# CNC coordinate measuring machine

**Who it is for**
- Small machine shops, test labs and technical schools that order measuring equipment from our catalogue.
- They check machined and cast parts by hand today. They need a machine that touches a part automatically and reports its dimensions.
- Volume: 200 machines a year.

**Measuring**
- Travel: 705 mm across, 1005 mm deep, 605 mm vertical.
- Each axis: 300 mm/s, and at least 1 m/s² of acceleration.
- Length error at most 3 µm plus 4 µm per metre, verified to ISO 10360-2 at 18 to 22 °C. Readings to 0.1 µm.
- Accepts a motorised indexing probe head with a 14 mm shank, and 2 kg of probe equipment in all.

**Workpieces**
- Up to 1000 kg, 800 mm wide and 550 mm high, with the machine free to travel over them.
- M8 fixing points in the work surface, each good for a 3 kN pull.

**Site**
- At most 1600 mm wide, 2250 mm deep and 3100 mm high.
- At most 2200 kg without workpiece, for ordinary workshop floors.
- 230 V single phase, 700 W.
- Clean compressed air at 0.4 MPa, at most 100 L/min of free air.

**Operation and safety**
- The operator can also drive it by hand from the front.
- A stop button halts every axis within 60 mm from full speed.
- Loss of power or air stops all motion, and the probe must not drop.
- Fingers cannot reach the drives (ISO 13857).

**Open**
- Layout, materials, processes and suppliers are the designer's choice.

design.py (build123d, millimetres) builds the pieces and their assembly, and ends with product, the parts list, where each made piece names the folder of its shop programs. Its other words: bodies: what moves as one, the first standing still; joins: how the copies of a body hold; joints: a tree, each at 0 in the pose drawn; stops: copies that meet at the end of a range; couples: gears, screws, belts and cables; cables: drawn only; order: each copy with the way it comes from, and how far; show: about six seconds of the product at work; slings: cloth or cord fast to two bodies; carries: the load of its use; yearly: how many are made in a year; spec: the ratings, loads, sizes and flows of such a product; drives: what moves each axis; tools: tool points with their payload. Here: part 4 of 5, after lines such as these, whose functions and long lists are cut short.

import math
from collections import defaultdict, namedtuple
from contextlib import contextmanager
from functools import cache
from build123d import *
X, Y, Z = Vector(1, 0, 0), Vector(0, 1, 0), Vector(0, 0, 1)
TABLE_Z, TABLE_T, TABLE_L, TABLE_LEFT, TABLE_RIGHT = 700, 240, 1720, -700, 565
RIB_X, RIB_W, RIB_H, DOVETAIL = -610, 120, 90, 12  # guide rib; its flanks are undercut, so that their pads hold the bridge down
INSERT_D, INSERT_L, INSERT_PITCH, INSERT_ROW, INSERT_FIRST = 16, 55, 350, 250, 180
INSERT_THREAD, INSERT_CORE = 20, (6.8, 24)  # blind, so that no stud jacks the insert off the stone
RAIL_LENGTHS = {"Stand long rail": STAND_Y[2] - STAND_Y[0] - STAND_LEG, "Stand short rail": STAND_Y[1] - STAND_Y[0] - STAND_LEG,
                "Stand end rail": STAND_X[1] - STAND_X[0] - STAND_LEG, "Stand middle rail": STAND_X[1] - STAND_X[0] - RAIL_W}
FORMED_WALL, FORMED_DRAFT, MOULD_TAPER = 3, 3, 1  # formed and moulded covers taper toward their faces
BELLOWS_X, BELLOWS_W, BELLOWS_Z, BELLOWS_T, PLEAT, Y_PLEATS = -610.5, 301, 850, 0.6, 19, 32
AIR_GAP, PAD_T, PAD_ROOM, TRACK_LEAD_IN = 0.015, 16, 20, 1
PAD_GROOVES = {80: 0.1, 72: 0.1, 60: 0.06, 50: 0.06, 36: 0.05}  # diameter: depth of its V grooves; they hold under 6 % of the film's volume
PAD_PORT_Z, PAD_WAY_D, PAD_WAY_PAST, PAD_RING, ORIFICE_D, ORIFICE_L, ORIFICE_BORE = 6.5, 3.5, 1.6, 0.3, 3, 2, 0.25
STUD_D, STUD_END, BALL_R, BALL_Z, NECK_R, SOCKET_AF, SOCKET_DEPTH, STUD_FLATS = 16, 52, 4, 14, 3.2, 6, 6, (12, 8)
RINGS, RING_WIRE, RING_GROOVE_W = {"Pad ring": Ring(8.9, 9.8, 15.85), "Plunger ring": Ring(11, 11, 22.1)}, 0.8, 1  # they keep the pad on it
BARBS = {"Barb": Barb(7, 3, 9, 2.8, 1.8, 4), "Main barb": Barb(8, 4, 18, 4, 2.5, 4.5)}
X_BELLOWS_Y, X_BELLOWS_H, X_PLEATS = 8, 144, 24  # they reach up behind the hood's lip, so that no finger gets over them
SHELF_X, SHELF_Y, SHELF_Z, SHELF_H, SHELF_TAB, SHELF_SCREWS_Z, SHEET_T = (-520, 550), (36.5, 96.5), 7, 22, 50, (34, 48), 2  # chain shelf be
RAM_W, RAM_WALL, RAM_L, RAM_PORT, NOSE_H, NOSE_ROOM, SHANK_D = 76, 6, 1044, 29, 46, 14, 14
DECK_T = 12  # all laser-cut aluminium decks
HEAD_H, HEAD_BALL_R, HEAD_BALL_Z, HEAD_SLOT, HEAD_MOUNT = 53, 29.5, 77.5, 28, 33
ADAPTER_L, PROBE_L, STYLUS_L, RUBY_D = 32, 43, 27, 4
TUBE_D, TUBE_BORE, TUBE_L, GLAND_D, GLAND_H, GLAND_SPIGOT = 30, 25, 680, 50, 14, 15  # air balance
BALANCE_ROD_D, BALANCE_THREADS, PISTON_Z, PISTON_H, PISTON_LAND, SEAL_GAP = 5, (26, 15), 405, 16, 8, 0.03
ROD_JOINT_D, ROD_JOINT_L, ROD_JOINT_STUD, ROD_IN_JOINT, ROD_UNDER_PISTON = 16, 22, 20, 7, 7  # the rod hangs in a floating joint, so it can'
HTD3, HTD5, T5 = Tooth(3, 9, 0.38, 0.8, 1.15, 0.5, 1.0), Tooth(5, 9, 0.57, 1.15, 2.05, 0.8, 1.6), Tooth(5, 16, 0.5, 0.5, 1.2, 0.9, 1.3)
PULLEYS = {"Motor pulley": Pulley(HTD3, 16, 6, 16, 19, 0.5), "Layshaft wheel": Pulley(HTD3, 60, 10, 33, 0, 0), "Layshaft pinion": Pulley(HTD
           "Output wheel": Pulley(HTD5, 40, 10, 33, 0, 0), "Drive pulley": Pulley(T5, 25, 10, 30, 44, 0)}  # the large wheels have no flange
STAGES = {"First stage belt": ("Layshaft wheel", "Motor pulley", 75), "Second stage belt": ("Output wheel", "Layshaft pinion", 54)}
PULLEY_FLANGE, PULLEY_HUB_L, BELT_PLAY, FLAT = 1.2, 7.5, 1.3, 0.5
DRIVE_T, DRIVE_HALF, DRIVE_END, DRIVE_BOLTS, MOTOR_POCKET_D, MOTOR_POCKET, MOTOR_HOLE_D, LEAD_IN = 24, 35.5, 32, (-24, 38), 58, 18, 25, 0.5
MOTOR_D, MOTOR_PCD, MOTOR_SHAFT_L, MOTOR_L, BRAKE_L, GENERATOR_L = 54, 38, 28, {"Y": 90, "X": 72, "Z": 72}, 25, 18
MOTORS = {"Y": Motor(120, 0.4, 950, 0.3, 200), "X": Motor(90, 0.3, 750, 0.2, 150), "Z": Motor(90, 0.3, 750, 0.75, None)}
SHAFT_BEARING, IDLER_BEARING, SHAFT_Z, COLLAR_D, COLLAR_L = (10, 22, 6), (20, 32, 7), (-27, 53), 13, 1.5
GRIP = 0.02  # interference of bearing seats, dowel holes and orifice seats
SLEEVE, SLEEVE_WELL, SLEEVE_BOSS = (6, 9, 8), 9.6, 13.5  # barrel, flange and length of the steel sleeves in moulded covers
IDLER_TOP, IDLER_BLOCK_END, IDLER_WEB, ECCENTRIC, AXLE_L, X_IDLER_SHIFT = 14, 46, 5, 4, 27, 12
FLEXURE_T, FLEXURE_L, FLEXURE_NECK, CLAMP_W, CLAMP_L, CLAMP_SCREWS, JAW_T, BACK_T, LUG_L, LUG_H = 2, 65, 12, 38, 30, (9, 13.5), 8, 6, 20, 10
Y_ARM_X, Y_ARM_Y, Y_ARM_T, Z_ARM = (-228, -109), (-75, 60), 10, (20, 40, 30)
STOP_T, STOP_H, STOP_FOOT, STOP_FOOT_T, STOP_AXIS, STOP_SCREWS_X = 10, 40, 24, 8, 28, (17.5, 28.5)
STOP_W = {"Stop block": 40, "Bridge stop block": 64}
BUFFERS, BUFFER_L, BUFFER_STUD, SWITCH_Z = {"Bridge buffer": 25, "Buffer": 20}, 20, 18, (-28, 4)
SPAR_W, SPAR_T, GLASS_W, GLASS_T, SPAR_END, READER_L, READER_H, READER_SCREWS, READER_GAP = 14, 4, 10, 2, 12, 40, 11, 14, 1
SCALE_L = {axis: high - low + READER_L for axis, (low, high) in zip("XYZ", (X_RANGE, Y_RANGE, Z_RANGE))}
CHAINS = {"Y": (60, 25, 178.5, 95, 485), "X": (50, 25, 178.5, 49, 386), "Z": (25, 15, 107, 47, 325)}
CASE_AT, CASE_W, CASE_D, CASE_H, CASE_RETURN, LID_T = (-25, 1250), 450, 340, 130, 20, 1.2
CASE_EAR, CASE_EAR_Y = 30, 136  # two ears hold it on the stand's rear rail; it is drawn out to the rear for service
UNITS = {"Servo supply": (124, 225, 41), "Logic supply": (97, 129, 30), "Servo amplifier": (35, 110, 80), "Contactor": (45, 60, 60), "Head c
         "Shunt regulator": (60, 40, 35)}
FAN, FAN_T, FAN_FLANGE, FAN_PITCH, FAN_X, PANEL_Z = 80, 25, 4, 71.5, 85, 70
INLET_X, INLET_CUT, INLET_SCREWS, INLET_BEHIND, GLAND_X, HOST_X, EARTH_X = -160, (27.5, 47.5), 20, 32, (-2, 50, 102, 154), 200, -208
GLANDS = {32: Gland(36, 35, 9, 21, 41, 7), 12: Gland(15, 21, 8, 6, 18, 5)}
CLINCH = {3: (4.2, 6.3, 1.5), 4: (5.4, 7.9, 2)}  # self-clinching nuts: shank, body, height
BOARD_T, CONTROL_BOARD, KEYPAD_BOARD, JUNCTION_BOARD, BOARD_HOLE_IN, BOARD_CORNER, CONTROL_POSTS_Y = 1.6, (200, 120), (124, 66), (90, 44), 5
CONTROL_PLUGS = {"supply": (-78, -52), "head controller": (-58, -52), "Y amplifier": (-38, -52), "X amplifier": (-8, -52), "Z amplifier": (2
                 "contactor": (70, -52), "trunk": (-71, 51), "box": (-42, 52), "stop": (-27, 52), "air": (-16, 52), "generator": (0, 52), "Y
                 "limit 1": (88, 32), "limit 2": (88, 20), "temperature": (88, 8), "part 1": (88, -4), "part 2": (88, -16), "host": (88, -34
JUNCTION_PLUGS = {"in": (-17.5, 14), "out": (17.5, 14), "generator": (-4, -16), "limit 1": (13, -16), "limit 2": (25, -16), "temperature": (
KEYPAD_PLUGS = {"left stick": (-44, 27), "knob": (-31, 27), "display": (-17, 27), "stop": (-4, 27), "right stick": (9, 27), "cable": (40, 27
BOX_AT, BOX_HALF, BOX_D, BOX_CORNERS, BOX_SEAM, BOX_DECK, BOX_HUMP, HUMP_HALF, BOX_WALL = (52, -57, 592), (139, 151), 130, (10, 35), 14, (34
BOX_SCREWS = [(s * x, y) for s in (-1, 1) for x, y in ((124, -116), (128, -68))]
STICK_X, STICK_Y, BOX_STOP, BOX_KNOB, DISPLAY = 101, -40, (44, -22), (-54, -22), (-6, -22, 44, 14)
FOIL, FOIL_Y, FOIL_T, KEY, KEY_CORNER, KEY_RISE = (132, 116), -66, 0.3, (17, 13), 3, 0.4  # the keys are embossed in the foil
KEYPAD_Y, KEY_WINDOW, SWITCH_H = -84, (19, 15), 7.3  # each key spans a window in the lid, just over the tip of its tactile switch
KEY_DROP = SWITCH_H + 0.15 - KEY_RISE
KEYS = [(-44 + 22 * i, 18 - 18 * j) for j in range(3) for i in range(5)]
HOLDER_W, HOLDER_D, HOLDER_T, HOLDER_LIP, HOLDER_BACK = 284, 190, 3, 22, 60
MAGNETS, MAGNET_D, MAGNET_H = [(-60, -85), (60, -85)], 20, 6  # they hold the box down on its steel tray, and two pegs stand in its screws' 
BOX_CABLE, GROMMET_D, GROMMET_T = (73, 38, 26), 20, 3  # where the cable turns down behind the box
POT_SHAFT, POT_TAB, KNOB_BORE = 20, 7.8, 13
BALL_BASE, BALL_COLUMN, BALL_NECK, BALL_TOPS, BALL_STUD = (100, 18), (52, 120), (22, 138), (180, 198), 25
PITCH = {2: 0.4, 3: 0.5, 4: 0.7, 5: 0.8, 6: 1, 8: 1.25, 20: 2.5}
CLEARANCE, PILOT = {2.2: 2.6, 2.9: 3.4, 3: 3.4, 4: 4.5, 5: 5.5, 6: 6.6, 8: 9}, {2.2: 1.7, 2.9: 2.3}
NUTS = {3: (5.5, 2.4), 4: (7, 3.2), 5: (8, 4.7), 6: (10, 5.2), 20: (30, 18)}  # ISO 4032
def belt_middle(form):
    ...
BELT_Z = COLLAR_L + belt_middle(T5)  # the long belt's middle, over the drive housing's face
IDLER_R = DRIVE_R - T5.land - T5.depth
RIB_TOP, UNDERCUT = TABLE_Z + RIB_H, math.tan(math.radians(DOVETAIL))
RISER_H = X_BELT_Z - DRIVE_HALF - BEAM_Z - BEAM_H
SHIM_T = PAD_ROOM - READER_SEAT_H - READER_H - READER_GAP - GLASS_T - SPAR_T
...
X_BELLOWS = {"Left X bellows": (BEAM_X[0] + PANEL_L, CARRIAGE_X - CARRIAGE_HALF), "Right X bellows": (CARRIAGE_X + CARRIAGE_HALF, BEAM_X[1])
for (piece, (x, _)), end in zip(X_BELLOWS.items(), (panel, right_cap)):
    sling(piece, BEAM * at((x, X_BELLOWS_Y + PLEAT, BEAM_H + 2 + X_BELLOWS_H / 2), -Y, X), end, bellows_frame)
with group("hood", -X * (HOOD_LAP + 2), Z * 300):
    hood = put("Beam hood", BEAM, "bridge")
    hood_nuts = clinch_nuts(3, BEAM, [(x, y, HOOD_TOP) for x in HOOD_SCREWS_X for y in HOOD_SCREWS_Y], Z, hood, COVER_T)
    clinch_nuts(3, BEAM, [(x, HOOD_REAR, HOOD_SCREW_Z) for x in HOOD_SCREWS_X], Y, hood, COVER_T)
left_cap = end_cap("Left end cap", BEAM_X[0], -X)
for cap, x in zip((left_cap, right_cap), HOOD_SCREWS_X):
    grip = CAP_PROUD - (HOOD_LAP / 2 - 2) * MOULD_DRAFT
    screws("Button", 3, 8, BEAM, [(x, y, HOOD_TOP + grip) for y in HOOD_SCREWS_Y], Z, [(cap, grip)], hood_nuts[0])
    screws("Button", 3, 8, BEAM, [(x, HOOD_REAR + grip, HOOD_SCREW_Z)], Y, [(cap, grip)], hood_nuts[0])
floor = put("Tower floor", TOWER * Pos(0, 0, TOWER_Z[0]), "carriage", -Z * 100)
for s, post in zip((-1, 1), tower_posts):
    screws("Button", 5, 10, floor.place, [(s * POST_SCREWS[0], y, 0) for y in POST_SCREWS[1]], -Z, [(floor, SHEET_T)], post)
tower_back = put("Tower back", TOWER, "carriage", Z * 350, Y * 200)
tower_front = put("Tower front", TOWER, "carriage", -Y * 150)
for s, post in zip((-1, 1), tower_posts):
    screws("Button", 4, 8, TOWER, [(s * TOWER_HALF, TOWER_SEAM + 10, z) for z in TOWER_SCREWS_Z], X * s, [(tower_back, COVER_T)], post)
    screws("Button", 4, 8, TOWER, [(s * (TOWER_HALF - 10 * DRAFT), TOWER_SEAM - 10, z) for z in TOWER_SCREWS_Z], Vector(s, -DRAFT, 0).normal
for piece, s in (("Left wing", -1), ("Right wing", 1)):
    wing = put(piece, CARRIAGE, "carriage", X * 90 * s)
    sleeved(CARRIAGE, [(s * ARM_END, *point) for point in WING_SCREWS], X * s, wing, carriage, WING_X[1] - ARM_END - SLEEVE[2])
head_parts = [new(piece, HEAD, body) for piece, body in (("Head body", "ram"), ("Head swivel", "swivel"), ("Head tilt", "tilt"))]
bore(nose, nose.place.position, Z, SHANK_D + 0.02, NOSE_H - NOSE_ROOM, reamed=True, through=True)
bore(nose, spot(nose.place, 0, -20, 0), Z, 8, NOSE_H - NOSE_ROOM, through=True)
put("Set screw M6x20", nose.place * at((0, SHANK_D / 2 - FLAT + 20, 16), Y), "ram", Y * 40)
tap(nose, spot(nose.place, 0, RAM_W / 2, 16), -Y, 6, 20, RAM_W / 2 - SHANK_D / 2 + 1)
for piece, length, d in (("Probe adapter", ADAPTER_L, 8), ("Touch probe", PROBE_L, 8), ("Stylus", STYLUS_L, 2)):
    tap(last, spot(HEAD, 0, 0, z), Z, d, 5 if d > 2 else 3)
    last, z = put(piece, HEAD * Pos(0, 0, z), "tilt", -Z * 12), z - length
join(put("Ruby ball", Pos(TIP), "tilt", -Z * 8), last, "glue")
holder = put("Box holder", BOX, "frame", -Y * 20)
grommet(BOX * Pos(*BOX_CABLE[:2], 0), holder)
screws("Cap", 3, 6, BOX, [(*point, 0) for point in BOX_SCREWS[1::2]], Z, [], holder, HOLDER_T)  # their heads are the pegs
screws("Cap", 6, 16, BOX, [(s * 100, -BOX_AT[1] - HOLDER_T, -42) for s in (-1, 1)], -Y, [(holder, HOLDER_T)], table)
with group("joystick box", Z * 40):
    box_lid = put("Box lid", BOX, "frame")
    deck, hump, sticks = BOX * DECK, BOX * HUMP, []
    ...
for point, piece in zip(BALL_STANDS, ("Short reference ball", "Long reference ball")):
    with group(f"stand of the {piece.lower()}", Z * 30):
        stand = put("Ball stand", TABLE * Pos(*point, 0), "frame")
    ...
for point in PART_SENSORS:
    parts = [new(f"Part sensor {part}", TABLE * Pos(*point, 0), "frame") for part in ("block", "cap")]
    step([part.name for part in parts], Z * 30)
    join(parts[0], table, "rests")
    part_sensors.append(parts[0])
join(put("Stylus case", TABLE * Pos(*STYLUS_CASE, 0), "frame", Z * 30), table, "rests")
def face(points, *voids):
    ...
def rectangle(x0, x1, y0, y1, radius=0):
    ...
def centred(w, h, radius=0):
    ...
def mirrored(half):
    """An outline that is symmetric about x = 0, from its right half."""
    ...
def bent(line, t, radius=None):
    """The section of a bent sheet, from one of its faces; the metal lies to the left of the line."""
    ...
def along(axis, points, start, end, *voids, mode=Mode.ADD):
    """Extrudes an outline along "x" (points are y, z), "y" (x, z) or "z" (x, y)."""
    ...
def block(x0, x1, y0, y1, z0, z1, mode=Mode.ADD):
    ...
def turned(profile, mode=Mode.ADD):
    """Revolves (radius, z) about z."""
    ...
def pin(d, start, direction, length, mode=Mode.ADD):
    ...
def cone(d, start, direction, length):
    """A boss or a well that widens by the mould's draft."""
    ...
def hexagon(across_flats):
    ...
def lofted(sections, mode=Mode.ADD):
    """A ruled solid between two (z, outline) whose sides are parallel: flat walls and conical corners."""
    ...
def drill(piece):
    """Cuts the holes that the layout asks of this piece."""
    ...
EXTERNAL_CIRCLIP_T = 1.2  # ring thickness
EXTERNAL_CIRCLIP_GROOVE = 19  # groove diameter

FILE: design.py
def make_motor_rotor(axis):
    with BuildPart() as rotor:
        length, tail = MOTOR_L[axis], MOTOR_L[axis] + 10 + BRAKE_L
        turned([(0, MOTOR_SHAFT_L), (3, MOTOR_SHAFT_L), (3, -10.1), (6, -10.1), (6, -14), (17, -14), (17, 24 - length), (8, 24 - length), (8, 10.1 - length), (3, 10.1 - length), (3, -tail), (0, -tail)])
        block(3 - FLAT, 4, -3, 3, 14, MOTOR_SHAFT_L, Mode.SUBTRACT)
    return rotor.part


def make_pulse_generator():
    with BuildPart() as generator:
        turned([(3.05, 0), (22, 0), (22, -GENERATOR_L, 2), (0, -GENERATOR_L), (0, -11), (3.05, -11)])
    return generator.part


def make_brake():
    with BuildPart() as brake:
        turned([(3.05, 0), (25, 0), (25, -7), (22, -7), (22, -9), (25, -9), (25, -BRAKE_L), (3.05, -BRAKE_L)])
    return brake.part


def make_idler_block():
    with BuildPart() as body:
        along("z", rectangle(-DRIVE_END, IDLER_BLOCK_END, -DRIVE_HALF, IDLER_TOP), 0, DRIVE_T)
        drill("Idler block")
    return body.part


WHEEL_HALF, WHEEL_SEAT_R, WHEEL_FLANGE_R = belt_middle(T5), (IDLER_BEARING[1] - GRIP) / 2, PULLEYS["Drive pulley"].flange / 2
WHEEL_PROFILE = [(IDLER_BEARING[1] / 2 - 1.5, -IDLER_WEB / 2), (WHEEL_SEAT_R, -IDLER_WEB / 2), (WHEEL_SEAT_R, LEAD_IN - WHEEL_HALF), (WHEEL_SEAT_R + LEAD_IN, -WHEEL_HALF),
                 (WHEEL_FLANGE_R, -WHEEL_HALF), (WHEEL_FLANGE_R, PULLEY_FLANGE - WHEEL_HALF), (IDLER_R, PULLEY_FLANGE - WHEEL_HALF)]
WHEEL_PROFILE += [(r, -z) for r, z in reversed(WHEEL_PROFILE)]


def make_idler_wheel():
    with BuildPart() as wheel:
        turned(WHEEL_PROFILE)
    return wheel.part


AXLE_R, AXLE_FOOT_R, AXLE_FLATS = (IDLER_BEARING[0] + GRIP / 2) / 2, 11.5, 17
AXLE_SHOULDER, AXLE_CLIP = (BELT_Z + s * (IDLER_WEB / 2 + IDLER_BEARING[2]) for s in (-1, 1))
AXLE_GROOVE = AXLE_CLIP + EXTERNAL_CIRCLIP_T + 0.1
AXLE_PROFILE = [(0, 0), (AXLE_FOOT_R, 0), (AXLE_FOOT_R, AXLE_SHOULDER), (AXLE_R, AXLE_SHOULDER), (AXLE_R, AXLE_CLIP), (EXTERNAL_CIRCLIP_GROOVE / 2, AXLE_CLIP), (EXTERNAL_CIRCLIP_GROOVE / 2, AXLE_GROOVE), (AXLE_R, AXLE_GROOVE),
                (AXLE_R, AXLE_L - 0.5), (AXLE_R - 0.5, AXLE_L), (0, AXLE_L)]


def make_idler_axle():
    with BuildPart() as axle:
        turned(AXLE_PROFILE)
        for s in (-1, 1):
            block(-AXLE_R, AXLE_R, *sorted((s * AXLE_FLATS / 2, s * AXLE_FOOT_R)), AXLE_L - 3.5, AXLE_L, Mode.SUBTRACT)
        drill("Idler axle")
    return axle.part


def make_x_riser():
    with BuildPart() as riser:
        block(-DRIVE_END, IDLER_BLOCK_END, -DRIVE_T / 2, DRIVE_T / 2, 0, RISER_H)
        drill("X riser")
    return riser.part


def make_y_drive_bracket():
    with BuildPart() as bracket:
        along("z", [(0, 34, 4), (0, -178, 4), (85, -178, 4), (85, -59, 4), (60, -34, 10), (60, 34, 4)], 0, DECK_T)
        drill("Y drive bracket")
    return bracket.part


def make_y_drive_arm():
    with BuildPart() as arm:
        (x0, x1), (y0, y1) = Y_ARM_X, Y_ARM_Y
        along("z", [(x0, 30, 5), (-158, 30, 12), (-158, y0, 5), (x1, y0, 5), (x1, y1, 5), (x0, y1, 5)], 0, Y_ARM_T)
        drill("Y drive arm")
    return arm.part


def make_flexure():
    with BuildPart() as flexure:  # stiff along the travel only
        edge, neck, a, b = CLAMP_W / 2, FLEXURE_NECK / 2, CLAMP_L / 2, FLEXURE_L - LUG_L / 2
        half = [(-a, edge, 2), (a, edge, 2), (a, neck, 6), (b, neck, 6), (b, edge, 2), (b + LUG_L, edge, 2)]
        along("z", half + [(x, -y, r) for x, y, r in reversed(half)], 0, FLEXURE_T)
        drill("Flexure")
    return flexure.part


def make_clamp_back():
    with BuildPart() as back:
        along("z", centred(CLAMP_L, CLAMP_W, 2), 0, BACK_T)
        drill("Clamp back")
    return back.part


JAW_SQUEEZE = 0.15
JAW_CHANNEL, JAW_LAND = T5.width + 1, T5.back + T5.land - JAW_SQUEEZE
JAW_DEPTH, JAW_GROOVES = JAW_LAND + T5.depth, [k * T5.pitch for k in range(-3, 4)]


def make_clamp_jaw():
    with BuildPart() as jaw:  # its grooves have the form of the T5 teeth, and it squeezes the belt before its cheeks seat
        along("z", centred(CLAMP_L, CLAMP_W, 2), 0, JAW_T)
        block(-CLAMP_L, CLAMP_L, -JAW_CHANNEL / 2, JAW_CHANNEL / 2, 0, JAW_LAND, Mode.SUBTRACT)
        for x in JAW_GROOVES:
            along("y", [(x - T5.root, JAW_LAND), (x + T5.root, JAW_LAND), (x + T5.tip, JAW_DEPTH), (x - T5.tip, JAW_DEPTH)], -JAW_CHANNEL / 2, JAW_CHANNEL / 2, mode=Mode.SUBTRACT)
        drill("Clamp jaw")
    return jaw.part


def make_flexure_lug():
    with BuildPart() as lug:
        along("z", centred(LUG_L, CLAMP_W, 2), 0, LUG_H)
        drill("Flexure lug")
    return lug.part


STOP_SECTION = [(0, 0), (STOP_T + STOP_FOOT, 0), (STOP_T + STOP_FOOT, STOP_FOOT_T, 1), (STOP_T, STOP_FOOT_T, 3), (STOP_T, STOP_H, 1), (0, STOP_H, 1)]


def make_stop_block(piece):
    with BuildPart() as stop:
        along("y", STOP_SECTION, -STOP_W[piece] / 2, STOP_W[piece] / 2)
        drill(piece)
    return stop.part


def make_buffer(piece):
    with BuildPart() as buffer:
        r = BUFFERS[piece] / 2
        turned([(0, -BUFFER_STUD), (3, -BUFFER_STUD), (3, 0), (r, 0), (r, BUFFER_L, 1), (0, BUFFER_L)])
    return buffer.part


def make_limit_switch():
    with BuildPart() as switch:
        pin(8, (0, 0, SWITCH_Z[0]), Z, SWITCH_Z[1] - SWITCH_Z[0])
    return switch.part


def make_scale_spar(axis):
    with BuildPart() as spar:
        along("z", centred(SCALE_L[axis] + 2 * SPAR_END, SPAR_W), 0, SPAR_T)
        drill(f"{axis} scale spar")
    return spar.part


def make_glass_scale(axis):
    with BuildPart() as glass:
        along("z", centred(SCALE_L[axis], GLASS_W), 0, GLASS_T)
    return glass.part


def make_read_head():
    with BuildPart() as head:
        along("z", centred(READER_L, SPAR_W, 1.5), -READER_H, 0)
        drill("Read head")
    return head.part


def make_head_shim():
    with BuildPart() as shim:
        along("z", centred(READER_L, SPAR_W, 1.5), 0, SHIM_T)
        drill("Head shim")
    return shim.part


def make_temperature_sensor():
    with BuildPart() as sensor:
        along("z", centred(8, 8, 1), 0, 2.5)
    return sensor.part


# ================================================================ probe head
HEAD_UNDER, HEAD_NECK_R = HEAD_BALL_Z - HEAD_H, 24


def make_head_body():
    with BuildPart() as body:
        along("z", centred(RAM_W - 1, RAM_W - 1, 6), HEAD_UNDER, HEAD_BALL_Z)
        chamfer(body.faces().sort_by(Axis.Z)[0].edges(), 3)
        chamfer(body.faces().sort_by(Axis.Z)[-1].edges(), 1)
        pin(2 * HEAD_NECK_R + 0.1, (0, 0, HEAD_UNDER), Z, 18, Mode.SUBTRACT)
        pin(SHANK_D, (0, 0, HEAD_BALL_Z), Z, 30)
        block(-8, 8, SHANK_D / 2 - FLAT, 8, HEAD_BALL_Z + 9, HEAD_BALL_Z + 23, Mode.SUBTRACT)
    return body.part


def make_head_swivel():
    with BuildPart() as swivel:
        Sphere(HEAD_BALL_R)
        pin(2 * HEAD_NECK_R, (0, 0, 17.5), Z, HEAD_UNDER + 0.4)
        pin(2 * HEAD_BALL_R + 0.6, (-HEAD_SLOT / 2, 0, 0), X, HEAD_SLOT, Mode.SUBTRACT)
        block(-HEAD_SLOT / 2, HEAD_SLOT / 2, -40, 40, -40, HEAD_UNDER, Mode.SUBTRACT)
        pin(12.1, (-22, 0, 0), X, 44, Mode.SUBTRACT)
    return swivel.part


def make_head_tilt():
    with BuildPart() as tilt:
        Sphere(HEAD_BALL_R - 0.1)
        block(0.1 - HEAD_SLOT / 2, HEAD_SLOT / 2 - 0.1, -40, 40, -40, 40, Mode.INTERSECT)
        pin(12, (-21.9, 0, 0), X, 43.8)
        pin(25, (0, 0, 0), -Z, HEAD_MOUNT)
        drill("Head tilt")
    return tilt.part


def make_probe_adapter():
    with BuildPart() as adapter:
        turned([(0, 5), (4, 5), (4, 0), (12.5, 0), (12.5, -15), (9, -21), (9, -ADAPTER_L), (0, -ADAPTER_L)])
        drill("Probe adapter")
    return adapter.part


def make_touch_probe():
    with BuildPart() as probe:
        turned([(0, 5), (4, 5), (4, 0), (6.75, 0), (6.75, -29), (6.2, -29), (6.2, -30), (6.75, -30), (6.75, 2 - PROBE_L), (4, -PROBE_L), (0, -PROBE_L)])
        drill("Touch probe")
    return probe.part


def make_stylus():
    with BuildPart() as stylus:
        turned([(0, 3), (1, 3), (1, 0), (1.5, 0), (1.5, -6), (0.75, -8), (0.75, 1 - STYLUS_L), (0, 1 - STYLUS_L)])
    return stylus.part


def make_ruby_ball():
    with BuildPart() as ruby:
        Sphere(RUBY_D / 2)
        pin(1.54, (0, 0, 1), Z, 2, Mode.SUBTRACT)
    return ruby.part


# ================================================================ controller and air parts
def make_controller_tray():
    with BuildPart() as tray:
        half, back = CASE_D / 2, CASE_D / 2 - CASE_RETURN
        along("x", bent([(-back, CASE_H), (-half, CASE_H), (-half, 0), (half, 0), (half, CASE_H), (back, CASE_H)], SHEET_T), -CASE_W / 2, CASE_W / 2)
        along("z", rectangle(-CASE_W / 2 - CASE_EAR, CASE_W / 2 + CASE_EAR, CASE_EAR_Y - 15, CASE_EAR_Y + 15, 4), 0, SHEET_T)
        along("y", rectangle(INLET_X - INLET_CUT[0] / 2, INLET_X + INLET_CUT[0] / 2, PANEL_Z - INLET_CUT[1] / 2, PANEL_Z + INLET_CUT[1] / 2, 2), half - 5, half, mode=Mode.SUBTRACT)
        for k in range(-3, 4):
            along("y", rectangle(FAN_X + 9 * k - 2.5, FAN_X + 9 * k + 2.5, PANEL_Z - 38, PANEL_Z + 22, 2.5), -half, 5 - half, mode=Mode.SUBTRACT)
            along("y", rectangle(12 * k - 72.5, 12 * k - 67.5, PANEL_Z - 40, PANEL_Z + 30, 2.5), half - 5, half, mode=Mode.SUBTRACT)
        drill("Controller tray")
    return tray.part


def make_controller_lid():
    with BuildPart() as lid:
        half = CASE_W / 2 + LID_T + 1.5
        along("y", bent([(half, SHEET_T + 0.5 - CASE_H), (half, LID_T), (-half, LID_T), (-half, SHEET_T + 0.5 - CASE_H)], LID_T), -CASE_D / 2, CASE_D / 2)
        drill("Controller lid")
    return lid.part


def make_unit(piece):
    with BuildPart() as unit:
        w, d, h = UNITS[piece]
        along("z", centred(w, d, 2), 0, h)
        block(-w, w, d / 2 - 17, d, h - 14, h, Mode.SUBTRACT)  # the terminals' step
        drill(piece)
    return unit.part


def make_board(piece, size):
    with BuildPart() as card:
        along("z", centred(*size, BOARD_CORNER), 0, BOARD_T)
        drill(piece)
    return card.part


def make_fan():
    with BuildPart() as fan:
        for z in (0, FAN_T - FAN_FLANGE):
            along("z", centred(FAN, FAN, 4), z, z + FAN_FLANGE)
        pin(FAN - 0.4, (0, 0, 0), Z, FAN_T)
        turned(rectangle(17.5, 38.2, 0, FAN_T), Mode.SUBTRACT)
        with GridLocations(FAN_PITCH, FAN_PITCH, 2, 2):
            Hole(4.3 / 2)
        with PolarLocations(0, 7):
            with Locations(Pos(27, 0, FAN_T / 2) * Rot(40, 0, 0)):
                Box(23, 16, 1.2)
    return fan.part


def make_mains_inlet():
    with BuildPart() as inlet:  # IEC 60320 C14 below, fuse drawer in the middle, switch above
        along("z", centred(31, 51.5, 2), 0, 3)
        along("z", centred(50, 10, 5), 0, 3)
        along("z", centred(INLET_CUT[0] - 0.5, INLET_CUT[1] - 0.5, 2), -INLET_BEHIND, 0)
        along("z", rectangle(-12, 12, 5.5, 21.5, 2), -12, 3, mode=Mode.SUBTRACT)
        block(-9, 9, -20, -8, 3, 6.5)
        with Locations((-INLET_SCREWS, 0, 3), (INLET_SCREWS, 0, 3)):
            CounterSinkHole(CLEARANCE[3] / 2, 3.36, counter_sink_angle=90)
    return inlet.part


def make_cable_gland(d):
    flats, high, thread_l, cable_d, *_ = GLANDS[d]
    with BuildPart() as gland:
        along("z", hexagon(flats), 0, 0.24 * high)
        turned([(0, -thread_l), (d / 2, -thread_l), (d / 2, 0.4 * high), (flats / 2, 0.4 * high), (flats / 2, high, 0.25 * flats), (0, high)])
        along("z", hexagon(flats + 0.1), 0.4 * high, 0.7 * high)
        pin(cable_d, (0, 0, -thread_l), Z, high + thread_l, Mode.SUBTRACT)
    return gland.part


def make_host_socket():
    with BuildPart() as socket:  # USB B
        turned([(0, -22), (11, -22), (11, 0), (13.5, 0), (13.5, 3, 1), (0, 3)])
        along("z", centred(8.5, 7.8), -6, 3, mode=Mode.SUBTRACT)
    return socket.part


def make_grommet():
    with BuildPart() as ring:
        r = GROMMET_D / 2
        turned([(r - 2.5, 2), (r + 2.5, 2), (r + 2.5, 0), (r, 0), (r, -GROMMET_T), (r + 0.8, -GROMMET_T), (r, -GROMMET_T - 2), (r - 2.5, -GROMMET_T - 2)])
    return ring.part


def make_air_unit():
    with BuildPart() as unit:  # filter regulator with gauge, and mist separator, on their bracket
        along("z", centred(140, 40, 3), 0, 3)
        along("z", centred(100, 40, 4), 3, 50)
        for x in (-25, 25):
            pin(38, (x, 0, 28), Y, 110)
        pin(32, (-25, 0, 28), -Y, 60)
        pin(40, (-25, 0, 50), Z, 16)
        drill("Air unit")
    return unit.part


def make_pressure_switch():
    with BuildPart() as switch:
        turned([(0, -6), (4, -6), (4, 0), (13, 0), (13, 40, 2), (0, 40)])
    return switch.part


def make_balance_regulator():
    with BuildPart() as regulator:
        along("z", centred(60, 20, 3), 0, 3)
        along("z", centred(32, 30, 3), 3, 33)
        pin(22, (0, 0, 33), Z, 24)
        drill("Balance regulator")
    return regulator.part


# ================================================================ joystick box
def box_plan(inset):
    """Its sides stay parallel as it is set in."""
    (front, rear), (r0, r1) = BOX_HALF, BOX_CORNERS
    side = lambda y: rear + (rear - front) * y / BOX_D - inset
    return mirrored([(side(inset - BOX_D), inset - BOX_D, r0 - inset), (side(-inset), -inset, r1 - inset)])


def hump_plan(inset):
    return rectangle(inset - HUMP_HALF, HUMP_HALF - inset, inset + 0.5 - BOX_D, -inset - 0.5, 7 - inset)


def box_top(inset, low):
    """Deck and keypad hump, each up to its slope."""
    solids = []
    for plan, slope, radius in ((box_plan, DECK, 7 - inset), (hump_plan, HUMP, 4.5 - inset)):
        with BuildPart() as part:
            extrude(Plane.XY.offset(low) * face(plan(inset + (low - BOX_SEAM) * MOULD_DRAFT)), amount=BOX_HUMP[1] + 5 - low, dir=Z, taper=MOULD_TAPER)
            split(bisect_by=Plane(slope).offset(-inset), keep=Keep.BOTTOM)
            fillet(part.faces().sort_by(Axis.Z)[-1].edges(), radius)
        solids.append(part.part)
    return solids


def make_box_lid():
    with BuildPart() as lid:
        add(box_top(0, BOX_SEAM))
        add(box_top(BOX_WALL, BOX_SEAM - 1), mode=Mode.SUBTRACT)
        for x, y in BOX_SCREWS:
            add(cone(5.8, (x, y, BOX_SEAM), Z, spot(DECK, 0, y, -BOX_WALL / 2).Z - BOX_SEAM))
        for x, y in board_holes(KEYPAD_BOARD):
            foot = spot(HUMP, x, KEYPAD_Y + y, -KEY_DROP)
            add(cone(6, foot - Z, Z, KEY_DROP - 0.5).split(Plane(foot, z_dir=way(HUMP, Z))))
        for x, y, *size in (*((x, KEYPAD_Y + y, *KEY_WINDOW, KEY_CORNER + 1) for x, y in KEYS), (*DISPLAY, 1)):
            extrude(HUMP * Pos(x, y, -BOX_WALL / 2) * face(centred(*size)), amount=BOX_WALL, dir=Z, both=True, mode=Mode.SUBTRACT)
        drill("Box lid")
    return lid.part


def box_bottom(inset, high):
    with BuildPart() as body:
        lofted([(z, box_plan(0.8 + inset + (BOX_SEAM - z) * MOULD_DRAFT)) for z in (min(inset, BOX_WALL), high)])
        fillet(body.faces().sort_by(Axis.Z)[0].edges(), 4.5 - inset)
    return body.part


def box_wells():
    return [cone(6.5, (*point, BOX_SEAM - 4), -Z, BOX_SEAM) for point in BOX_SCREWS] + [cone(MAGNET_D + 0.2, (*point, MAGNET_H), -Z, BOX_SEAM) for point in MAGNETS]


def make_box_base():
    with BuildPart() as base:
        add(box_bottom(0, BOX_SEAM))
        along("z", box_plan(BOX_WALL + 0.3), BOX_SEAM, BOX_SEAM + 2)  # the lip that locates the lid
        add(box_bottom(BOX_WALL + 0.7, BOX_SEAM + 3), mode=Mode.SUBTRACT)
        add([cone(10.5, (*point, BOX_SEAM), -Z, BOX_SEAM - 1) for point in BOX_SCREWS])
        add([cone(MAGNET_D + 5, (*point, MAGNET_H + 2.5), -Z, MAGNET_H) for point in MAGNETS])
        add(box_wells(), mode=Mode.SUBTRACT)
        drill("Box base")
    return base.part


def make_box_holder():
    with BuildPart() as holder:
        back = -BOX_AT[1]
        along("x", bent([(back, -HOLDER_BACK), (back, 0), (back - HOLDER_D, 0), (back - HOLDER_D, -HOLDER_LIP)], HOLDER_T), -HOLDER_W / 2, HOLDER_W / 2)
        drill("Box holder")
    return holder.part


def make_pot_magnet():
    with BuildPart() as magnet:
        pin(MAGNET_D, (0, 0, 0), Z, MAGNET_H)
    return magnet.part


FOIL_OUTLINE = [(x, FOIL_Y + y, r) for x, y, r in centred(*FOIL, 3)]
FOIL_WINDOW = [(DISPLAY[0] + x, DISPLAY[1] + y, r) for x, y, r in centred(*DISPLAY[2:], 1.5)]


def key_pillows(z):
    """The keys' embossing, from that face of the foil."""
    with BuildPart() as pillows:
        with BuildSketch(Plane.XY.offset(z)):
            with Locations([(x, KEYPAD_Y + y) for x, y in KEYS]):
                RectangleRounded(*KEY, KEY_CORNER)
        extrude(amount=KEY_RISE, taper=60)
    return pillows.part


def make_keypad_foil():
    with BuildPart() as foil:
        along("z", FOIL_OUTLINE, 0, FOIL_T)
        add(key_pillows(FOIL_T))
        add(key_pillows(0), mode=Mode.SUBTRACT)
        along("z", FOIL_WINDOW, 0, FOIL_T, mode=Mode.SUBTRACT)
        drill("Keypad foil")
    return foil.part


def make_joystick(part):
    with BuildPart() as stick:
        turned({"body": [(0, -22), (15, -22), (15, 0), (21, 0), (21, 3, 1), (14, 5), (10, 10), (4, 12), (4, 4), (0, 4)],
                "lever": [(0, 4), (4, 4), (4, 13), (8, 16), (9, 46), (0, 46)], "cap": [(0, 46), (9, 46), (9, 53, 5), (0, 54)]}[part])
    return stick.part


def make_ring_nut(d, outside):
    with BuildPart() as nut:
        turned(rectangle(d / 2, outside / 2, 0, 4))
    return nut.part


def make_stop_button(part):
    with BuildPart() as button:
        if part == "contacts":
            along("z", centred(17.6, 17.8, 1), -28, -9.5)
        else:
            turned([(0, -9.5), (8, -9.5), (8, 0), (10, 0), (10, 5), (7, 8), (0, 8)] if part == "body" else [(0, 8), (7, 8), (7, 13), (15, 13), (15, 25, 5), (0, 27)])
    return button.part


def make_hole_plug():
    with BuildPart() as plug:
        turned([(0, 1.5), (10, 1.5, 1), (10, 0), (8, 0), (8, -FORMED_WALL), (8.5, -FORMED_WALL), (7.5, -9), (7, -9), (7, 0), (0, 0)])
        for w, h in ((20, 2), (2, 20)):
            along("z", centred(w, h), -9, 0, mode=Mode.SUBTRACT)
    return plug.part


def make_speed_potentiometer():
    with BuildPart() as pot:
        turned([(0, -8.5), (8.25, -8.5), (8.25, 0), (3.5, 0), (3.5, 7), (3, 7), (3, POT_SHAFT), (0, POT_SHAFT)])
        block(POT_TAB - 0.6, POT_TAB + 0.3, -1, 1, 0, 1.5)
        block(-3, 3, 1.5, 3, POT_SHAFT - 10, POT_SHAFT, Mode.SUBTRACT)
    return pot.part


def make_speed_knob():
    with BuildPart() as knob:
        turned([(3, 0), (8, 0), (8, 2), (6, 3), (6, 16, 1), (0, 16), (0, KNOB_BORE), (3, KNOB_BORE)])
        block(-3, 3, 1.5, 3.5, 4, KNOB_BORE)
    return knob.part


def make_display():
    with BuildPart() as module:
        along("z", centred(DISPLAY[2] + 10, DISPLAY[3] + 10, 1), -6, 0)
        along("z", centred(DISPLAY[2] - 0.6, DISPLAY[3] - 1.2, 1), 0, BOX_WALL - 0.5)
    return module.part


# ================================================================ on the table
STAND_PROFILE = [(0, 0), (BALL_BASE[0] / 2 - 1, 0), (BALL_BASE[0] / 2, 1), (BALL_BASE[0] / 2, BALL_BASE[1] - 2), (BALL_BASE[0] / 2 - 2, BALL_BASE[1]), (BALL_COLUMN[0] / 2 + 2, BALL_BASE[1]),
                 (BALL_COLUMN[0] / 2, BALL_BASE[1] + 2), (BALL_COLUMN[0] / 2, BALL_COLUMN[1] - 3), (BALL_NECK[0] / 2, BALL_COLUMN[1] + 3), (BALL_NECK[0] / 2, BALL_NECK[1] - 1), (BALL_NECK[0] / 2 - 1, BALL_NECK[1]), (0, BALL_NECK[1])]


def make_ball_stand():
    with BuildPart() as stand:
        turned(STAND_PROFILE)
        drill("Ball stand")
    return stand.part


def make_reference_ball(top):
    with BuildPart() as ball:
        centre = top - BALL_NECK[1] - 10
        turned([(0, -10), (4, -10), (4, 0), (9, 0), (9, centre - 20), (4, centre - 12), (4, centre), (0, centre)])
        add(Pos(0, 0, centre) * Solid.make_sphere(10))
    return ball.part


def make_part_sensor(part):
    with BuildPart() as sensor:
        if part == "block":
            along("x", mirrored([(16, 0), (16, 12), (11, 14), (11, 22), (16, 24), (16, 34, 2)]), -21, 21)
        else:
            turned([(0, 34), (7, 34), (7, 43, 3), (0, 43)])
    return sensor.part


def make_stylus_case():
    with BuildPart() as case:
        along("z", centred(160, 44, 6), 0, 32)
        fillet(case.faces().sort_by(Axis.Z)[-1].edges(), 4)
    return case.part


# ================================================================ standard parts
def make_screw(kind, d, length):
    with BuildPart() as screw:
        if kind == "Cap":  # ISO 4762
            r, high, key = {3: 2.75, 4: 3.5, 5: 4.25, 6: 5, 8: 6.5}[d], d, {3: 2.5, 4: 3, 5: 4, 6: 5, 8: 6}[d]
            head = [(r, 0), (r, 0.9 * d), (0.9 * r, d)]
        elif kind == "Button":  # ISO 7380
            r, high, key = min(0.95 * d, 5.25), 0.55 * d, {3: 2, 4: 2.5, 5: 3, 6: 4}[d]
            head = [(r, 0), (r, 0.15 * high), (0.9 * r, 0.4 * high), (0.41 * r, high)]
        elif kind == "Countersunk":  # ISO 10642
            high, key, head = 0, 2, [(1.12 * d, 0)]
        else:
            high, key = 0.83 * d, 0.7 * d
            head = [(0.95 * d, 0), (0.95 * d, 0.58 * high), (0.63 * d, high)]
        point, taper = (0.8 * d, 0.4 * d) if kind == "Tapping" else [min(0.12 * d, 0.6)] * 2
        turned([(0, -length), (d / 2 - taper, -length), (d / 2, point - length), (d / 2, 0 if high else -0.62 * d), *head, (0, high)])
        along("z", hexagon(key), 0.45 * high or -0.4 * d, high, mode=Mode.SUBTRACT)
    return screw.part


def make_set_screw(d, length):
    with BuildPart() as screw:
        turned([(0, -length), (0.38 * d, -length), (d / 2, 0.12 * d - length), (d / 2, 0), (0, 0)])
        along("z", hexagon(d / 2), -d / 2, 0, mode=Mode.SUBTRACT)
    return screw.part


def make_nut(d, flats, high):
    with BuildPart() as nut:
        along("z", hexagon(flats), 0, high)
        edge = 0.06 * flats
        turned([(d / 2, 0), (flats / 2, 0), (0.58 * flats, edge), (0.58 * flats, high - edge), (flats / 2, high), (d / 2, high)], Mode.INTERSECT)
    return nut.part


def make_sleeve():
    with BuildPart() as sleeve:
        barrel, flange, length = SLEEVE
        turned([(2.15, 0), (barrel / 2, 0), (barrel / 2, length), (flange / 2, length), (flange / 2, length + 1), (2.15, length + 1)])
    return sleeve.part


def make_washer(bore_d, outside):
    with BuildPart() as washer:
        turned(rectangle(bore_d / 2, outside / 2, 0, 0.5))
    return washer.part


def make_clinch_nut(d):
    shank, body, high = CLINCH[d]
    with BuildPart() as nut:
        turned([(d / 2, -0.9), (shank / 2, -0.9), (shank / 2, 0), (body / 2, 0), (body / 2, high), (d / 2, high)])
    return nut.part


def make_earth_lug():
    with BuildPart() as lug:
        pin(8, (0, 0, 0), Z, 0.75)
        block(0, 8, -1.5, 1.5, 0, 0.75)
        pin(4.3, (7, 0, 1.65), X, 10)
        pin(4.3, (0, 0, 0), Z, 1, Mode.SUBTRACT)
    return lug.part


def make_dowel():
    with BuildPart() as dowel:
        turned([(0, 0), (2.4, 0), (3, 0.6), (3, 15.4), (2.4, 16), (0, 16)])
    return dowel.part


def make_standoff(piece):
    d, high, stud = STANDOFFS[piece]
    with BuildPart() as post:
        along("z", hexagon(NUTS[d][0]), 0, high)
        pin(d, (0, 0, 0), -Z, stud)
        pin(d, (0, 0, high), -Z, min(2.5 * d, high - 2), Mode.SUBTRACT)
    return post.part

def copies(piece, shape):
    return [shape.moved(place) for place in PLACES[piece]]


# ================================================================ the product
WHITE, SLATE, DARK, BLUE = "#d9dcd4 paint", "#66739a paint", "#26282a paint", "#2a5cb8 paint"
ALUMINIUM, EXTRUDED, SHEET_ALUMINIUM, CASTING, STEEL_SHEET, STRUCTURAL = "aluminium 6061-T6", "aluminium 6063-T6", "aluminium 5052-H32", "aluminium A356", "steel DC01", "mild steel S235"
PIECES = {}


def thread(male, d, pitch, start, end):
    return {"male": male, "d": d, "pitch": pitch, "from": listed(start), "to": listed(end)}


def male(d, z0, z1, pitch=None):
    return thread(True, d, pitch or PITCH[d], (0, 0, z0), (0, 0, z1))


def female(d, z0, z1, pitch=None):
    return thread(False, d, pitch or PITCH[d], (0, 0, z0), (0, 0, z1))


def entry(piece, words, threads):
    threads = [*threads, *(thread(False, h.d, h.pitch, h.at, Vector(h.at) + Vector(h.along) * h.thread) for h in HOLES[piece] if h.pitch)]
    PIECES[piece] = words | ({"threads": threads} if threads else {})


def made(material, finish, *pieces, threads=(), **words):
    for piece in pieces:
        entry(piece, {"folder": piece.lower().replace(" ", "_"), "material": material, "finish": finish, **words}, threads)


def bought(name, material, finish, grams, *pieces, threads=(), **words):
    for piece in pieces:
        entry(piece, {"bought": name, "material": material, "finish": finish, **({"grams": grams} if grams else {}), **words}, threads)


made(STRUCTURAL, DARK, "Stand leg", "Stand plate", *RAIL_LENGTHS)
made(STRUCTURAL, "zinc steel", "Support cup", "Tray bracket")
made(STRUCTURAL, BLUE, "Ball stand")
made("rubber NBR", "black rubber", "Damping pad")
made("stainless steel 303", "stainless steel", "Table insert", threads=[female(8, INSERT_L - INSERT_THREAD, INSERT_L)])
made(STEEL_SHEET, "#3a3c3e paint", "Inner guideway cover", "Outer guideway cover")
made(STEEL_SHEET, WHITE, "Box holder", "Plinth")
made("galvanised steel DX51D", "zinc steel", "Y chain tray")
made(STEEL_SHEET, "zinc steel", "Controller tray", "Controller lid", "X chain bracket", "Z chain bracket")
made("ABS", DARK, "Guideway end cover")
made("ABS", WHITE, "Inner column shell", "Outer column shell", "Tower front")
made("ABS", WHITE.replace("paint", "plastic"), "Left wing", "Right wing", "Box lid", "Box base")
made("ABS", SLATE.replace("paint", "plastic"), "Left end cap", "Right end cap")
made("PA12", WHITE, "Leg shoe")
made("PET", "#b9c2c4 plastic", "Keypad foil", flexible=True)
made(SHEET_ALUMINIUM, SLATE, "Beam hood", "Drive panel")
made(SHEET_ALUMINIUM, WHITE, "Tower back", "Tower floor")
made(SHEET_ALUMINIUM, "aluminium", "Foot bellows plate", "Guide bellows plate", "X chain shelf", "X drive guard", "Z chain plate", "Bellows frame")
made(CASTING, "aluminium", "Foot", "Column", "Carriage")
# The ground tracks of beam and ram and the pads' faces are hard-anodised, and then lapped flat to 1 um
made(ALUMINIUM, "#d6d8d0 anodised aluminium", "Beam", "Ram")
made(EXTRUDED, WHITE, "Leg")
made(EXTRUDED, "aluminium", "Ram guide", "Left tower post", "Right tower post", *STOP_W)
made(ALUMINIUM, "#121212 paint", "Ram nose")
made(ALUMINIUM, "anodised aluminium", *(f"Air pad {d}" for d in PAD_GROOVES))
made(ALUMINIUM, "aluminium", "Leg foot", "Guide cap", "Tower top plate", "Ram cap", "Z drive arm", "Y drive arm", "Y drive bracket", "X riser", "Idler block", "Idler wheel", "Drive housing",
     "Clamp back", "Clamp jaw", "Flexure lug", "Manifold", "Layshaft cartridge", "Bellows rail", *(f"{axis} scale spar" for axis in "XYZ"))
made("alloy steel 42CrMo4", "blackened steel", "Pad stud", "Preload screw", threads=[male(STUD_D, PAD_ROOM, STUD_END, 1)])
made("alloy steel 42CrMo4", "blackened steel", "Flatted pad stud", threads=[male(STUD_D, PAD_ROOM, STUD_END - STUD_FLATS[1], 1)])
made("alloy steel 42CrMo4", "blackened steel", "Plunger")
made("steel C45", "steel", "Drive shaft", "Idler axle")
made("spring steel", "blackened steel", "Flexure")
made("stainless steel 304", "stainless steel", "Balance rod", threads=[male(BALANCE_ROD_D, 0, BALANCE_THREADS[0]), male(BALANCE_ROD_D, BALANCE_ROD_L - BALANCE_THREADS[1], BALANCE_ROD_L)])
made("phosphor bronze", "bronze", "Balance gland")
made("phosphor bronze", "bronze", "Balance piston", threads=[female(5, 0, PISTON_H)])
made("FR4", "green", "Control board", "Junction board", "Keypad board")

# The table comes lapped from a granite works, 2.95 g/cm3. The steel bushes that are bonded in for the machine's own screws are drawn as tapped holes
GRANITE_SECTION = (TABLE_RIGHT - TABLE_LEFT) * TABLE_T + (RIB_W - RIB_H * UNDERCUT) * RIB_H
bought("lapped granite surface plate with dovetail guide rib and threaded bushes", "granite", "#4b4e52 stone", round(GRANITE_SECTION * TABLE_L * 2.95e-3), "Granite table")
# The air balance seals by a narrow gap, so its tube comes honed from a cylinder maker
bought(f"honed cylinder tube {TUBE_D} x {TUBE_BORE} H7, cut to {TUBE_L}", "stainless steel 304", "stainless steel", None, "Balance tube")
bought("machine levelling foot M20, base 120, 2500 kg", "steel", "zinc steel", 1700, "Levelling foot", threads=[male(20, 30, 115)])
for piece, name in (("Jack bolt", "ISO4017 M20x50"), *((f"Nut M{d}", f"ISO4032 M{d}") for d in NUTS), *((f"Clinch nut M{d}", f"CLINCH M{d}") for d in CLINCH), ("Stud nut", "ISO4035 M16x1"), ("Switch nut", "ISO4035 M8x1"),
                    ("Washer M3", "ISO7089 M3"), ("Dowel", "ISO2338 6x16"), ("Set screw M4x5", "ISO4026 M4x5"), ("Set screw M6x20", "ISO4026 M6x20"), (f"Set screw M8x{BALL_STUD}", f"ISO4026 M8x{BALL_STUD}"),
                    *((f"{kind} bearing {ring} ring", name) for kind, name in (("Shaft", "BEARING 6900"), ("Idler", "BEARING 6804")) for ring in ("inner", "outer")),
                    *((piece, {"Cap": "ISO4762 M", "Button": "ISO7380 M", "Countersunk": "ISO10642 M", "Tapping": "TAPPING "}[kind] + f"{d}x{length}") for piece, (kind, d, length) in SCREWS.items())):
    PIECES[piece] = {"bought": name}
for piece, (d, high, stud) in STANDOFFS.items():
    bought(f"male-female hexagon standoff M{d} x {high:g} + {stud}", *(("steel", "zinc steel") if high > 50 else ("brass", "nickel")), None, piece, threads=[male(d, -stud, 0), female(d, high - min(2.5 * d, high - 2), high)])
bought("shaft circlip DIN 471 10 x 1", "spring steel", "blackened steel", 0.3, "Shaft circlip", flexible=True)
bought("shaft circlip DIN 471 20 x 1.2, groove 19 x 1.3", "spring steel", "blackened steel", 1.308, "Idler circlip")
bought("parallel key DIN6885 A 3 x 3 x 16, steel C45", "steel C45", "steel", 1.1, "Key")
bought("flanged compression limiter for M4, 6 x 8", "steel", "zinc steel", None, "Sleeve")
bought("toothed lock washer DIN 6797 A4.3", "spring steel", "zinc steel", None, "Earth lock washer")
bought("insulated ring cable lug M4 for 1.5 mm2", "copper", "tin", 0.6, "Earth lug")
bought(f"ruby jewel orifice 3 x 2, bore {ORIFICE_BORE}", "ruby", "red", 0.06, "Orifice")
bought("barb fitting M5 with captive sealing washer, for 4 mm air tube", "brass", "nickel", 1.6, "Barb", threads=[male(5, -4, 0)])
bought("hose barb fitting M5, hose 4 mm, straight, brass", "brass", "brass", 3.4, "Main barb", threads=[male(5, -4.5, 0)])
for piece, ring in RINGS.items():
    bought(f"round-wire snap ring for a bore, wire {RING_WIRE}, outside {ring.outside}", "spring steel", "blackened steel", 0.1, piece, flexible=True)
bought(f"floating rod joint M5, body {ROD_JOINT_D} x {ROD_JOINT_L}, takes 0.5 of offset and 5 degrees", "steel", "zinc steel", 20, "Floating joint", threads=[male(BALANCE_ROD_D, 0, ROD_JOINT_STUD)])
bought("port plug M5", "brass", "nickel", 1.7, "Port plug", threads=[male(5, -4, 0)])
bought("stack of 12 disc springs DIN 2093 A10", "spring steel", "blackened steel", 2.7, "Single spring stack")
bought("stack of 14 disc springs DIN 2093 A10, nested in pairs", "spring steel", "blackened steel", 3.2, "Double spring stack")
for piece, pulley_size in PULLEYS.items():
    bought(f"timing pulley {'T5' if pulley_size.form == T5 else f'HTD {pulley_size.form.pitch}M'}, {pulley_size.teeth} teeth, bore {pulley_size.bore}" + ", keyway" * (pulley_size.bore == SHAFT_BEARING[0])
           + ", without flanges" * (not pulley_size.flange), "aluminium 6061", "aluminium", None, piece)
for piece, (large, _, count) in STAGES.items():
    bought(f"timing belt HTD {PULLEYS[large].form.pitch}M, 9 wide, {count} teeth", "rubber", "black rubber", 7, piece, flexible=True)
for axis, motor in MOTORS.items():
    name = f"DC servo motor 48 V {motor.watts} W, {motor.torque} N m, with RS-422 pulse generator and spring-applied brake 24 V {motor.brake} N m"
    bought(name, "steel", "black paint", motor.grams * 0.7, f"{axis} motor stator")
    bought(name, "steel", "steel", motor.grams * 0.3, f"{axis} motor rotor")
    bought(name, "steel", "zinc steel", 220, f"{axis} brake")
    bought(name, "plastic", "grey plastic", 50, f"{axis} pulse generator")
    bought(f"timing belt T5, 16 wide, steel-cord polyurethane, {round(2 * LONG_BELTS[axis][0] + 125)} long", "rubber", "#d8d2bd rubber", round(0.04 * (2 * LONG_BELTS[axis][0] + 125)), f"{axis} belt", flexible=True)
    bought(f"linear glass scale, 20 um pitch, with reference mark, {SCALE_L[axis]} long", "glass", "#c9a84a", round(SCALE_L[axis] * 0.05), f"{axis} glass scale")
bought("optical read head 5 V, 0.1 um, RS-422 with reference mark, on its screened lead", "aluminium", "black anodised aluminium", 25, "Read head")
bought(f"read head's laminated shim, {SHIM_T} thick in leaves of 0.05", "stainless steel", "stainless steel", None, "Head shim")
bought("digital temperature sensor 5 V, 0.05 K", "plastic", "black plastic", 1, "Temperature sensor")
bought("optical proximity switch M8 x 1, 24 V, background suppression, range taught in up to 50, normally closed", "stainless steel", "stainless steel", 15, "Limit switch", threads=[male(8, *SWITCH_Z, 1)])
for piece, d in BUFFERS.items():
    bought(f"rubber buffer {d} x {BUFFER_L}, one stud M6 x {BUFFER_STUD}", "rubber", "black rubber", d - 5, piece, threads=[male(6, -BUFFER_STUD, 0)])
bought(f"pleated bellows of coated fabric, {BELLOWS_W} wide", "fabric", "#1c1e1e fabric", 260, "Front bellows", "Rear bellows", flexible=True)
bought(f"pleated bellows of coated fabric, {X_BELLOWS_H} wide", "fabric", "#050505 fabric", 95, *X_BELLOWS, flexible=True)
for axis, grams in (("Y", 560), ("X", 420), ("Z", 90)):
    chain_name = f"polyamide cable chain {CHAINS[axis][0]} x {CHAINS[axis][1]} with tapped steel end brackets and strain-relief combs"
    bought(chain_name, "PA6", "black plastic", grams, f"{axis} cable chain", flexible=True)
    bought(chain_name, "steel", "zinc steel", None, f"{axis} chain end")
for piece, grams in (("Head body", 400), ("Head swivel", 160), ("Head tilt", 85)):
    bought("motorised indexing probe head 24 V, two servo axes, 720 positions, shank 14", "aluminium", "#101010 paint", grams, piece)
bought("probe adapter to M8", "steel", "#b9bcb4", 55, "Probe adapter", threads=[male(8, 0, 5)])
bought("strain-gauge touch trigger probe M8, for M2 styli", "steel", "#b9bcb4", 22, "Touch probe", threads=[male(8, 0, 5)])
bought("stylus M2 with ruby ball 4", "steel", "steel", 1, "Stylus", threads=[male(2, 0, 3)])
bought("stylus M2 with ruby ball 4", "ruby", "#c01838", 0.1, "Ruby ball")
# Supplies, inlet, buttons and the other bought units are drawn by their outside and their mounting holes
bought("switch-mode supply in a case, 100-240 V to 48 V, 600 W", "aluminium", "aluminium", 980, "Servo supply")
bought("switch-mode supply in a case, 100-240 V to 24 V, 108 W", "aluminium", "aluminium", 340, "Logic supply")
bought("DC servo amplifier 48 V, 5 A, 10 A peak", "aluminium", "black anodised aluminium", 280, "Servo amplifier")
bought("shunt regulator for a 48 V servo bus, with its brake resistor, clamps at 52 V, 10 W, 200 W peak", "aluminium", "black anodised aluminium", 110, "Shunt regulator")
bought("probe head controller 24 V 1 A, with both motor drivers and the strain-gauge probe's interface", "aluminium", "grey paint", 450, "Head controller")
bought("contactor, two poles, coil 24 V DC 3 W, 20 A", "plastic", "grey plastic", 220, "Contactor")
bought("axial fan 80 x 80 x 25, 24 V 2.4 W, 64 m3/h", "plastic", "black plastic", 74, "Fan")
bought("IEC C14 mains inlet with switch and fuse, 250 V 10 A", "PA6", "black plastic", 30, "Mains inlet")
bought("rubber grommet for a 20 mm hole, 20 x 15, 3 mm panel", "rubber", "black rubber", 2.2, "Grommet")
for d, name, grams in ((32, "cable gland M32 x 1.5 with multi-hole seal, nylon", 37), (12, "cable gland M12 x 1.5, cable 3.5 to 7 mm, nylon", 5)):
    bought(name, "PA6", "grey plastic", 0.85 * grams, f"Cable gland M{d}", threads=[male(d, -GLANDS[d].thread, 0, 1.5)])
    bought(name, "PA6", "grey plastic", 0.15 * grams, f"Gland nut M{d}", threads=[female(d, 0, GLANDS[d].nut_high, 1.5)])
bought("USB B panel socket M22 with lead", "PA6", "black plastic", 18, "Host socket", threads=[male(22, -22, 0, 1)])
bought("USB B panel socket M22 with lead", "PA6", "black plastic", 1.5, "Host socket nut", threads=[female(22, 0, 4, 1)])
bought("air filter regulator 0.4 MPa with gauge, mist separator, non-return valve and 6 mm push-in fittings", "aluminium", "grey paint", 650, "Air unit")
bought("air pressure switch 24 V, opens under 0.35 MPa", "brass", "black plastic", 60, "Pressure switch", threads=[male(8, -6, 0)])
bought("precision relieving air regulator, 0 to 0.4 MPa, with lock nut and 4 mm push-in fittings", "aluminium", "grey paint", 140, "Balance regulator")
STOP, STICK, SENSOR = "emergency stop switch for a 16 hole, mushroom head, twist release, 2 NC", "spring-centred Hall joystick 5 V, 30 mm mount", "workpiece temperature sensor"
POT = "potentiometer 10k, bush M7 x 0.75, D shaft"
bought(STOP, "PA6", "grey plastic", 5, "Stop button contacts")
bought(STOP, "PA6", "black plastic", 5, "Stop button body", threads=[male(16, -9.5, 0, 1)])
bought(STOP, "PA6", "#e0203c plastic", 6, "Stop button head")
bought(STOP, "PA6", "grey plastic", 1.5, "Stop button nut", threads=[female(16, 0, 4, 1)])
bought(STICK, "plastic", "black plastic", 35, "Joystick body", threads=[male(30, -22, 0, 1.5)])
bought(STICK, "plastic", "black plastic", 10, "Joystick lever")
bought(STICK, "aluminium", "chrome", 4, "Joystick cap")
bought(STICK, "plastic", "black plastic", 2, "Joystick nut", threads=[female(30, 0, 4, 1.5)])
bought("hole plug 16 mm, flat head 20, panel 0.8 to 3.2", "PA6", "black plastic", 1, "Hole plug", flexible=True)
bought(POT, "steel", "zinc steel", 8, "Speed potentiometer", threads=[male(7, 0, 7, 0.75)])
bought(POT, "brass", "nickel", 0.8, "Potentiometer nut", threads=[female(7, 0, 2.5, 0.75)])
bought("control knob for shaft 6 mm D, 12 x 16, skirt 16", "ABS", "#6d7274 plastic", 2, "Speed knob")
bought(f"ferrite pot magnet {MAGNET_D} x {MAGNET_H}, 30 N", "steel", "zinc steel", 10, "Pot magnet")
bought("LCD module 8 x 1, 5 V", "glass", "#8fa59a", 10, "Display")
for piece, top in zip(("Short reference ball", "Long reference ball"), BALL_TOPS):
    bought(f"ceramic reference ball 20 on a stem M8, {top - BALL_NECK[1]} high", "ceramic", "white", None, piece, threads=[male(8, -10, 0)])
bought(SENSOR, "aluminium", "#1b1b1b paint", 110, "Part sensor block")
bought(SENSOR, "steel", "chrome", 10, "Part sensor cap")
bought("stylus case", "plastic", "#262828 plastic", 90, "Stylus case", prop=True)

# ---------------------------------------------------------------- electrics and air
# Mains 230 V, 700 W: C14 inlet with switch and T 5 A fuse -> both supplies (3 x 1 mm2) and the tray's earth stud; a strap earths the lid.
# 48 V 12.5 A, servo supply -> contactor -> three amplifiers (5 A, 10 A peak) -> Y motor (3.1 A, limited to 3.4), X motor (2.3 A, limited to 2.6), Z motor (2.3 A, 4.7 peak); 2 x 1 mm2 each.
#   A shunt regulator on the amplifiers' side of the contactor takes what the motors give back as they brake.
# 24 V 4.5 A, logic supply -> control board: contactor coil 0.13 A, fan 0.1 A, Y and X brakes 0.17 A each, Z brake 0.25 A, limit switches, head controller 0.2 A, joystick box;
#   and -> the contactor's second pole -> the head controller's two motor drivers, 0.8 A.
# 5 V from each board's own regulator: read heads, pulse generators, temperature sensors, joysticks, display.
# Stop circuit: both stop buttons and the pressure switch lie in series with the contactor's coil and the three brakes. Any of them cuts all five drives and drops the brakes,
#   which stop Y from 300 mm/s in about 45 and X in about 35, their drop time included. The circuit holds itself: once opened, it stays off until the controller gives START.
# Each read head has a screened lead of its own to the control board: 5 V, and A, B and the reference mark as RS-422 pairs, into terminated receivers. The axes home on the marks.
# Trunk (20 cores): control board -> Y chain -> bridge board (X generator, brake, limits, temperature) -> X chain -> carriage board (the same for Z).
#   The generators' signals are RS-422 pairs, and each of the six limit switches has an input of its own.
# Head controller -> screened cable through all three chains and down the ram -> the probe head's two motors and the touch probe; its trigger goes to the control board.
# Air 0.4 MPa, about 55 L/min: air unit -> Y chain -> foot manifold (6 pads, the leg's pad) -> X chain -> carriage manifold (7 pads, balance regulator) -> guide manifold (9 pads).
#   The balance regulator feeds the ram's cylinder through the Z chain.
Corner = namedtuple("Corner", "body at radius", defaults=(0,))
AIR, POWER, SIGNAL, EARTH = "#2f7fd0 plastic", "black rubber", "#55585a rubber", "#9bb52a rubber"
CABLES = []


def via(body, *points, frame=Location()):
    return [Corner(body, spot(frame, *point)) for point in points]


def cable(d, finish, *runs):
    """Straight runs between corners, with bends of three diameters' radius."""
    corners = [corner for run in runs for corner in run]
    ways = [(b.at - a.at).normalized() for a, b in zip(corners, corners[1:])]
    points = [(corners[0].body, corners[0].at, ways[0])]
    for corner, before, after in zip(corners[1:], ways, ways[1:]):
        reach = (corner.radius or 3 * d) * math.tan(math.radians(before.get_angle(after)) / 2)
        points += [(corner.body, corner.at - before * reach, before), (corner.body, corner.at + after * reach, after)]
    points.append((corners[-1].body, corners[-1].at, ways[-1]))
    points = [p for p, following in zip(points, points[1:] + [None]) if not following or (following[1] - p[1]).length > 0.5]
    CABLES.append({"d": d, "finish": finish, "through": [[body, [round(v, 1) for v in point], listed(direction)] for body, point, direction in points]})


def wires(count, across, *runs):
    """Single cores side by side."""
    for k in range(count):
        cable(1.5, SIGNAL, [corner._replace(at=corner.at + across * (2 * k + 1 - count)) for run in runs for corner in run])


def rising(copy, point, z):
    """From a point of the copy straight up or down to that height."""
    start = spot(copy.place, *point)
    return via(copy.body, start, (start.X, start.Y, z))


def leaving(copy, point, direction, length):
    return via(copy.body, point, Vector(point) + direction * length, frame=copy.place)


def barb(copy, length):
    return leaving(copy, (0, 0, BARBS[copy.piece].tip), Z, length)


def plug(card, name, z):
    plugs = {"Control board": CONTROL_PLUGS, "Junction board": JUNCTION_PLUGS, "Keypad board": KEYPAD_PLUGS}[card.piece]
    return rising(card, (*plugs[name], 0 if card is keypad else BOARD_T), z)


def terminal(unit, x, z, row=1):
    _, d, h = UNITS[unit.piece]
    return rising(unit, (x, d / 2 - 7 * row, h - 14), z)


def through_chain(axis, lane):
    _, high, rise, lower, upper = CHAINS[axis]
    chain, radius, moving = chains[axis], (rise - high) / 2, {"Y": "bridge", "X": "carriage", "Z": "ram"}[axis]
    return [Corner(body, spot(chain.place, x, lane, z), r) for body, x, z, r in ((chain.body, -60, high / 2, 0), (chain.body, lower + radius, high / 2, radius),
            (chain.body, lower + radius, rise - high / 2, radius), (moving, lower - upper, rise - high / 2, 0))]


def out_of_case(start, gland, across, up, y):
    """Through a gland and up to the granite's underside."""
    x, z, wall = CASE_AT[0] + GLAND_X[gland] + across, CASE.position.Z + PANEL_Z + up, CASE_AT[1] + CASE_D / 2
    return start + via("frame", (x, wall - 36, z), (x, y, z), (x, y, UNDER))


def into_the_guideway(y, z, x):
    """Up through the slot beside the granite, and across to a lane."""
    return via("frame", (SLOT_X, y, UNDER), (SLOT_X, y, z), (x, y, z))
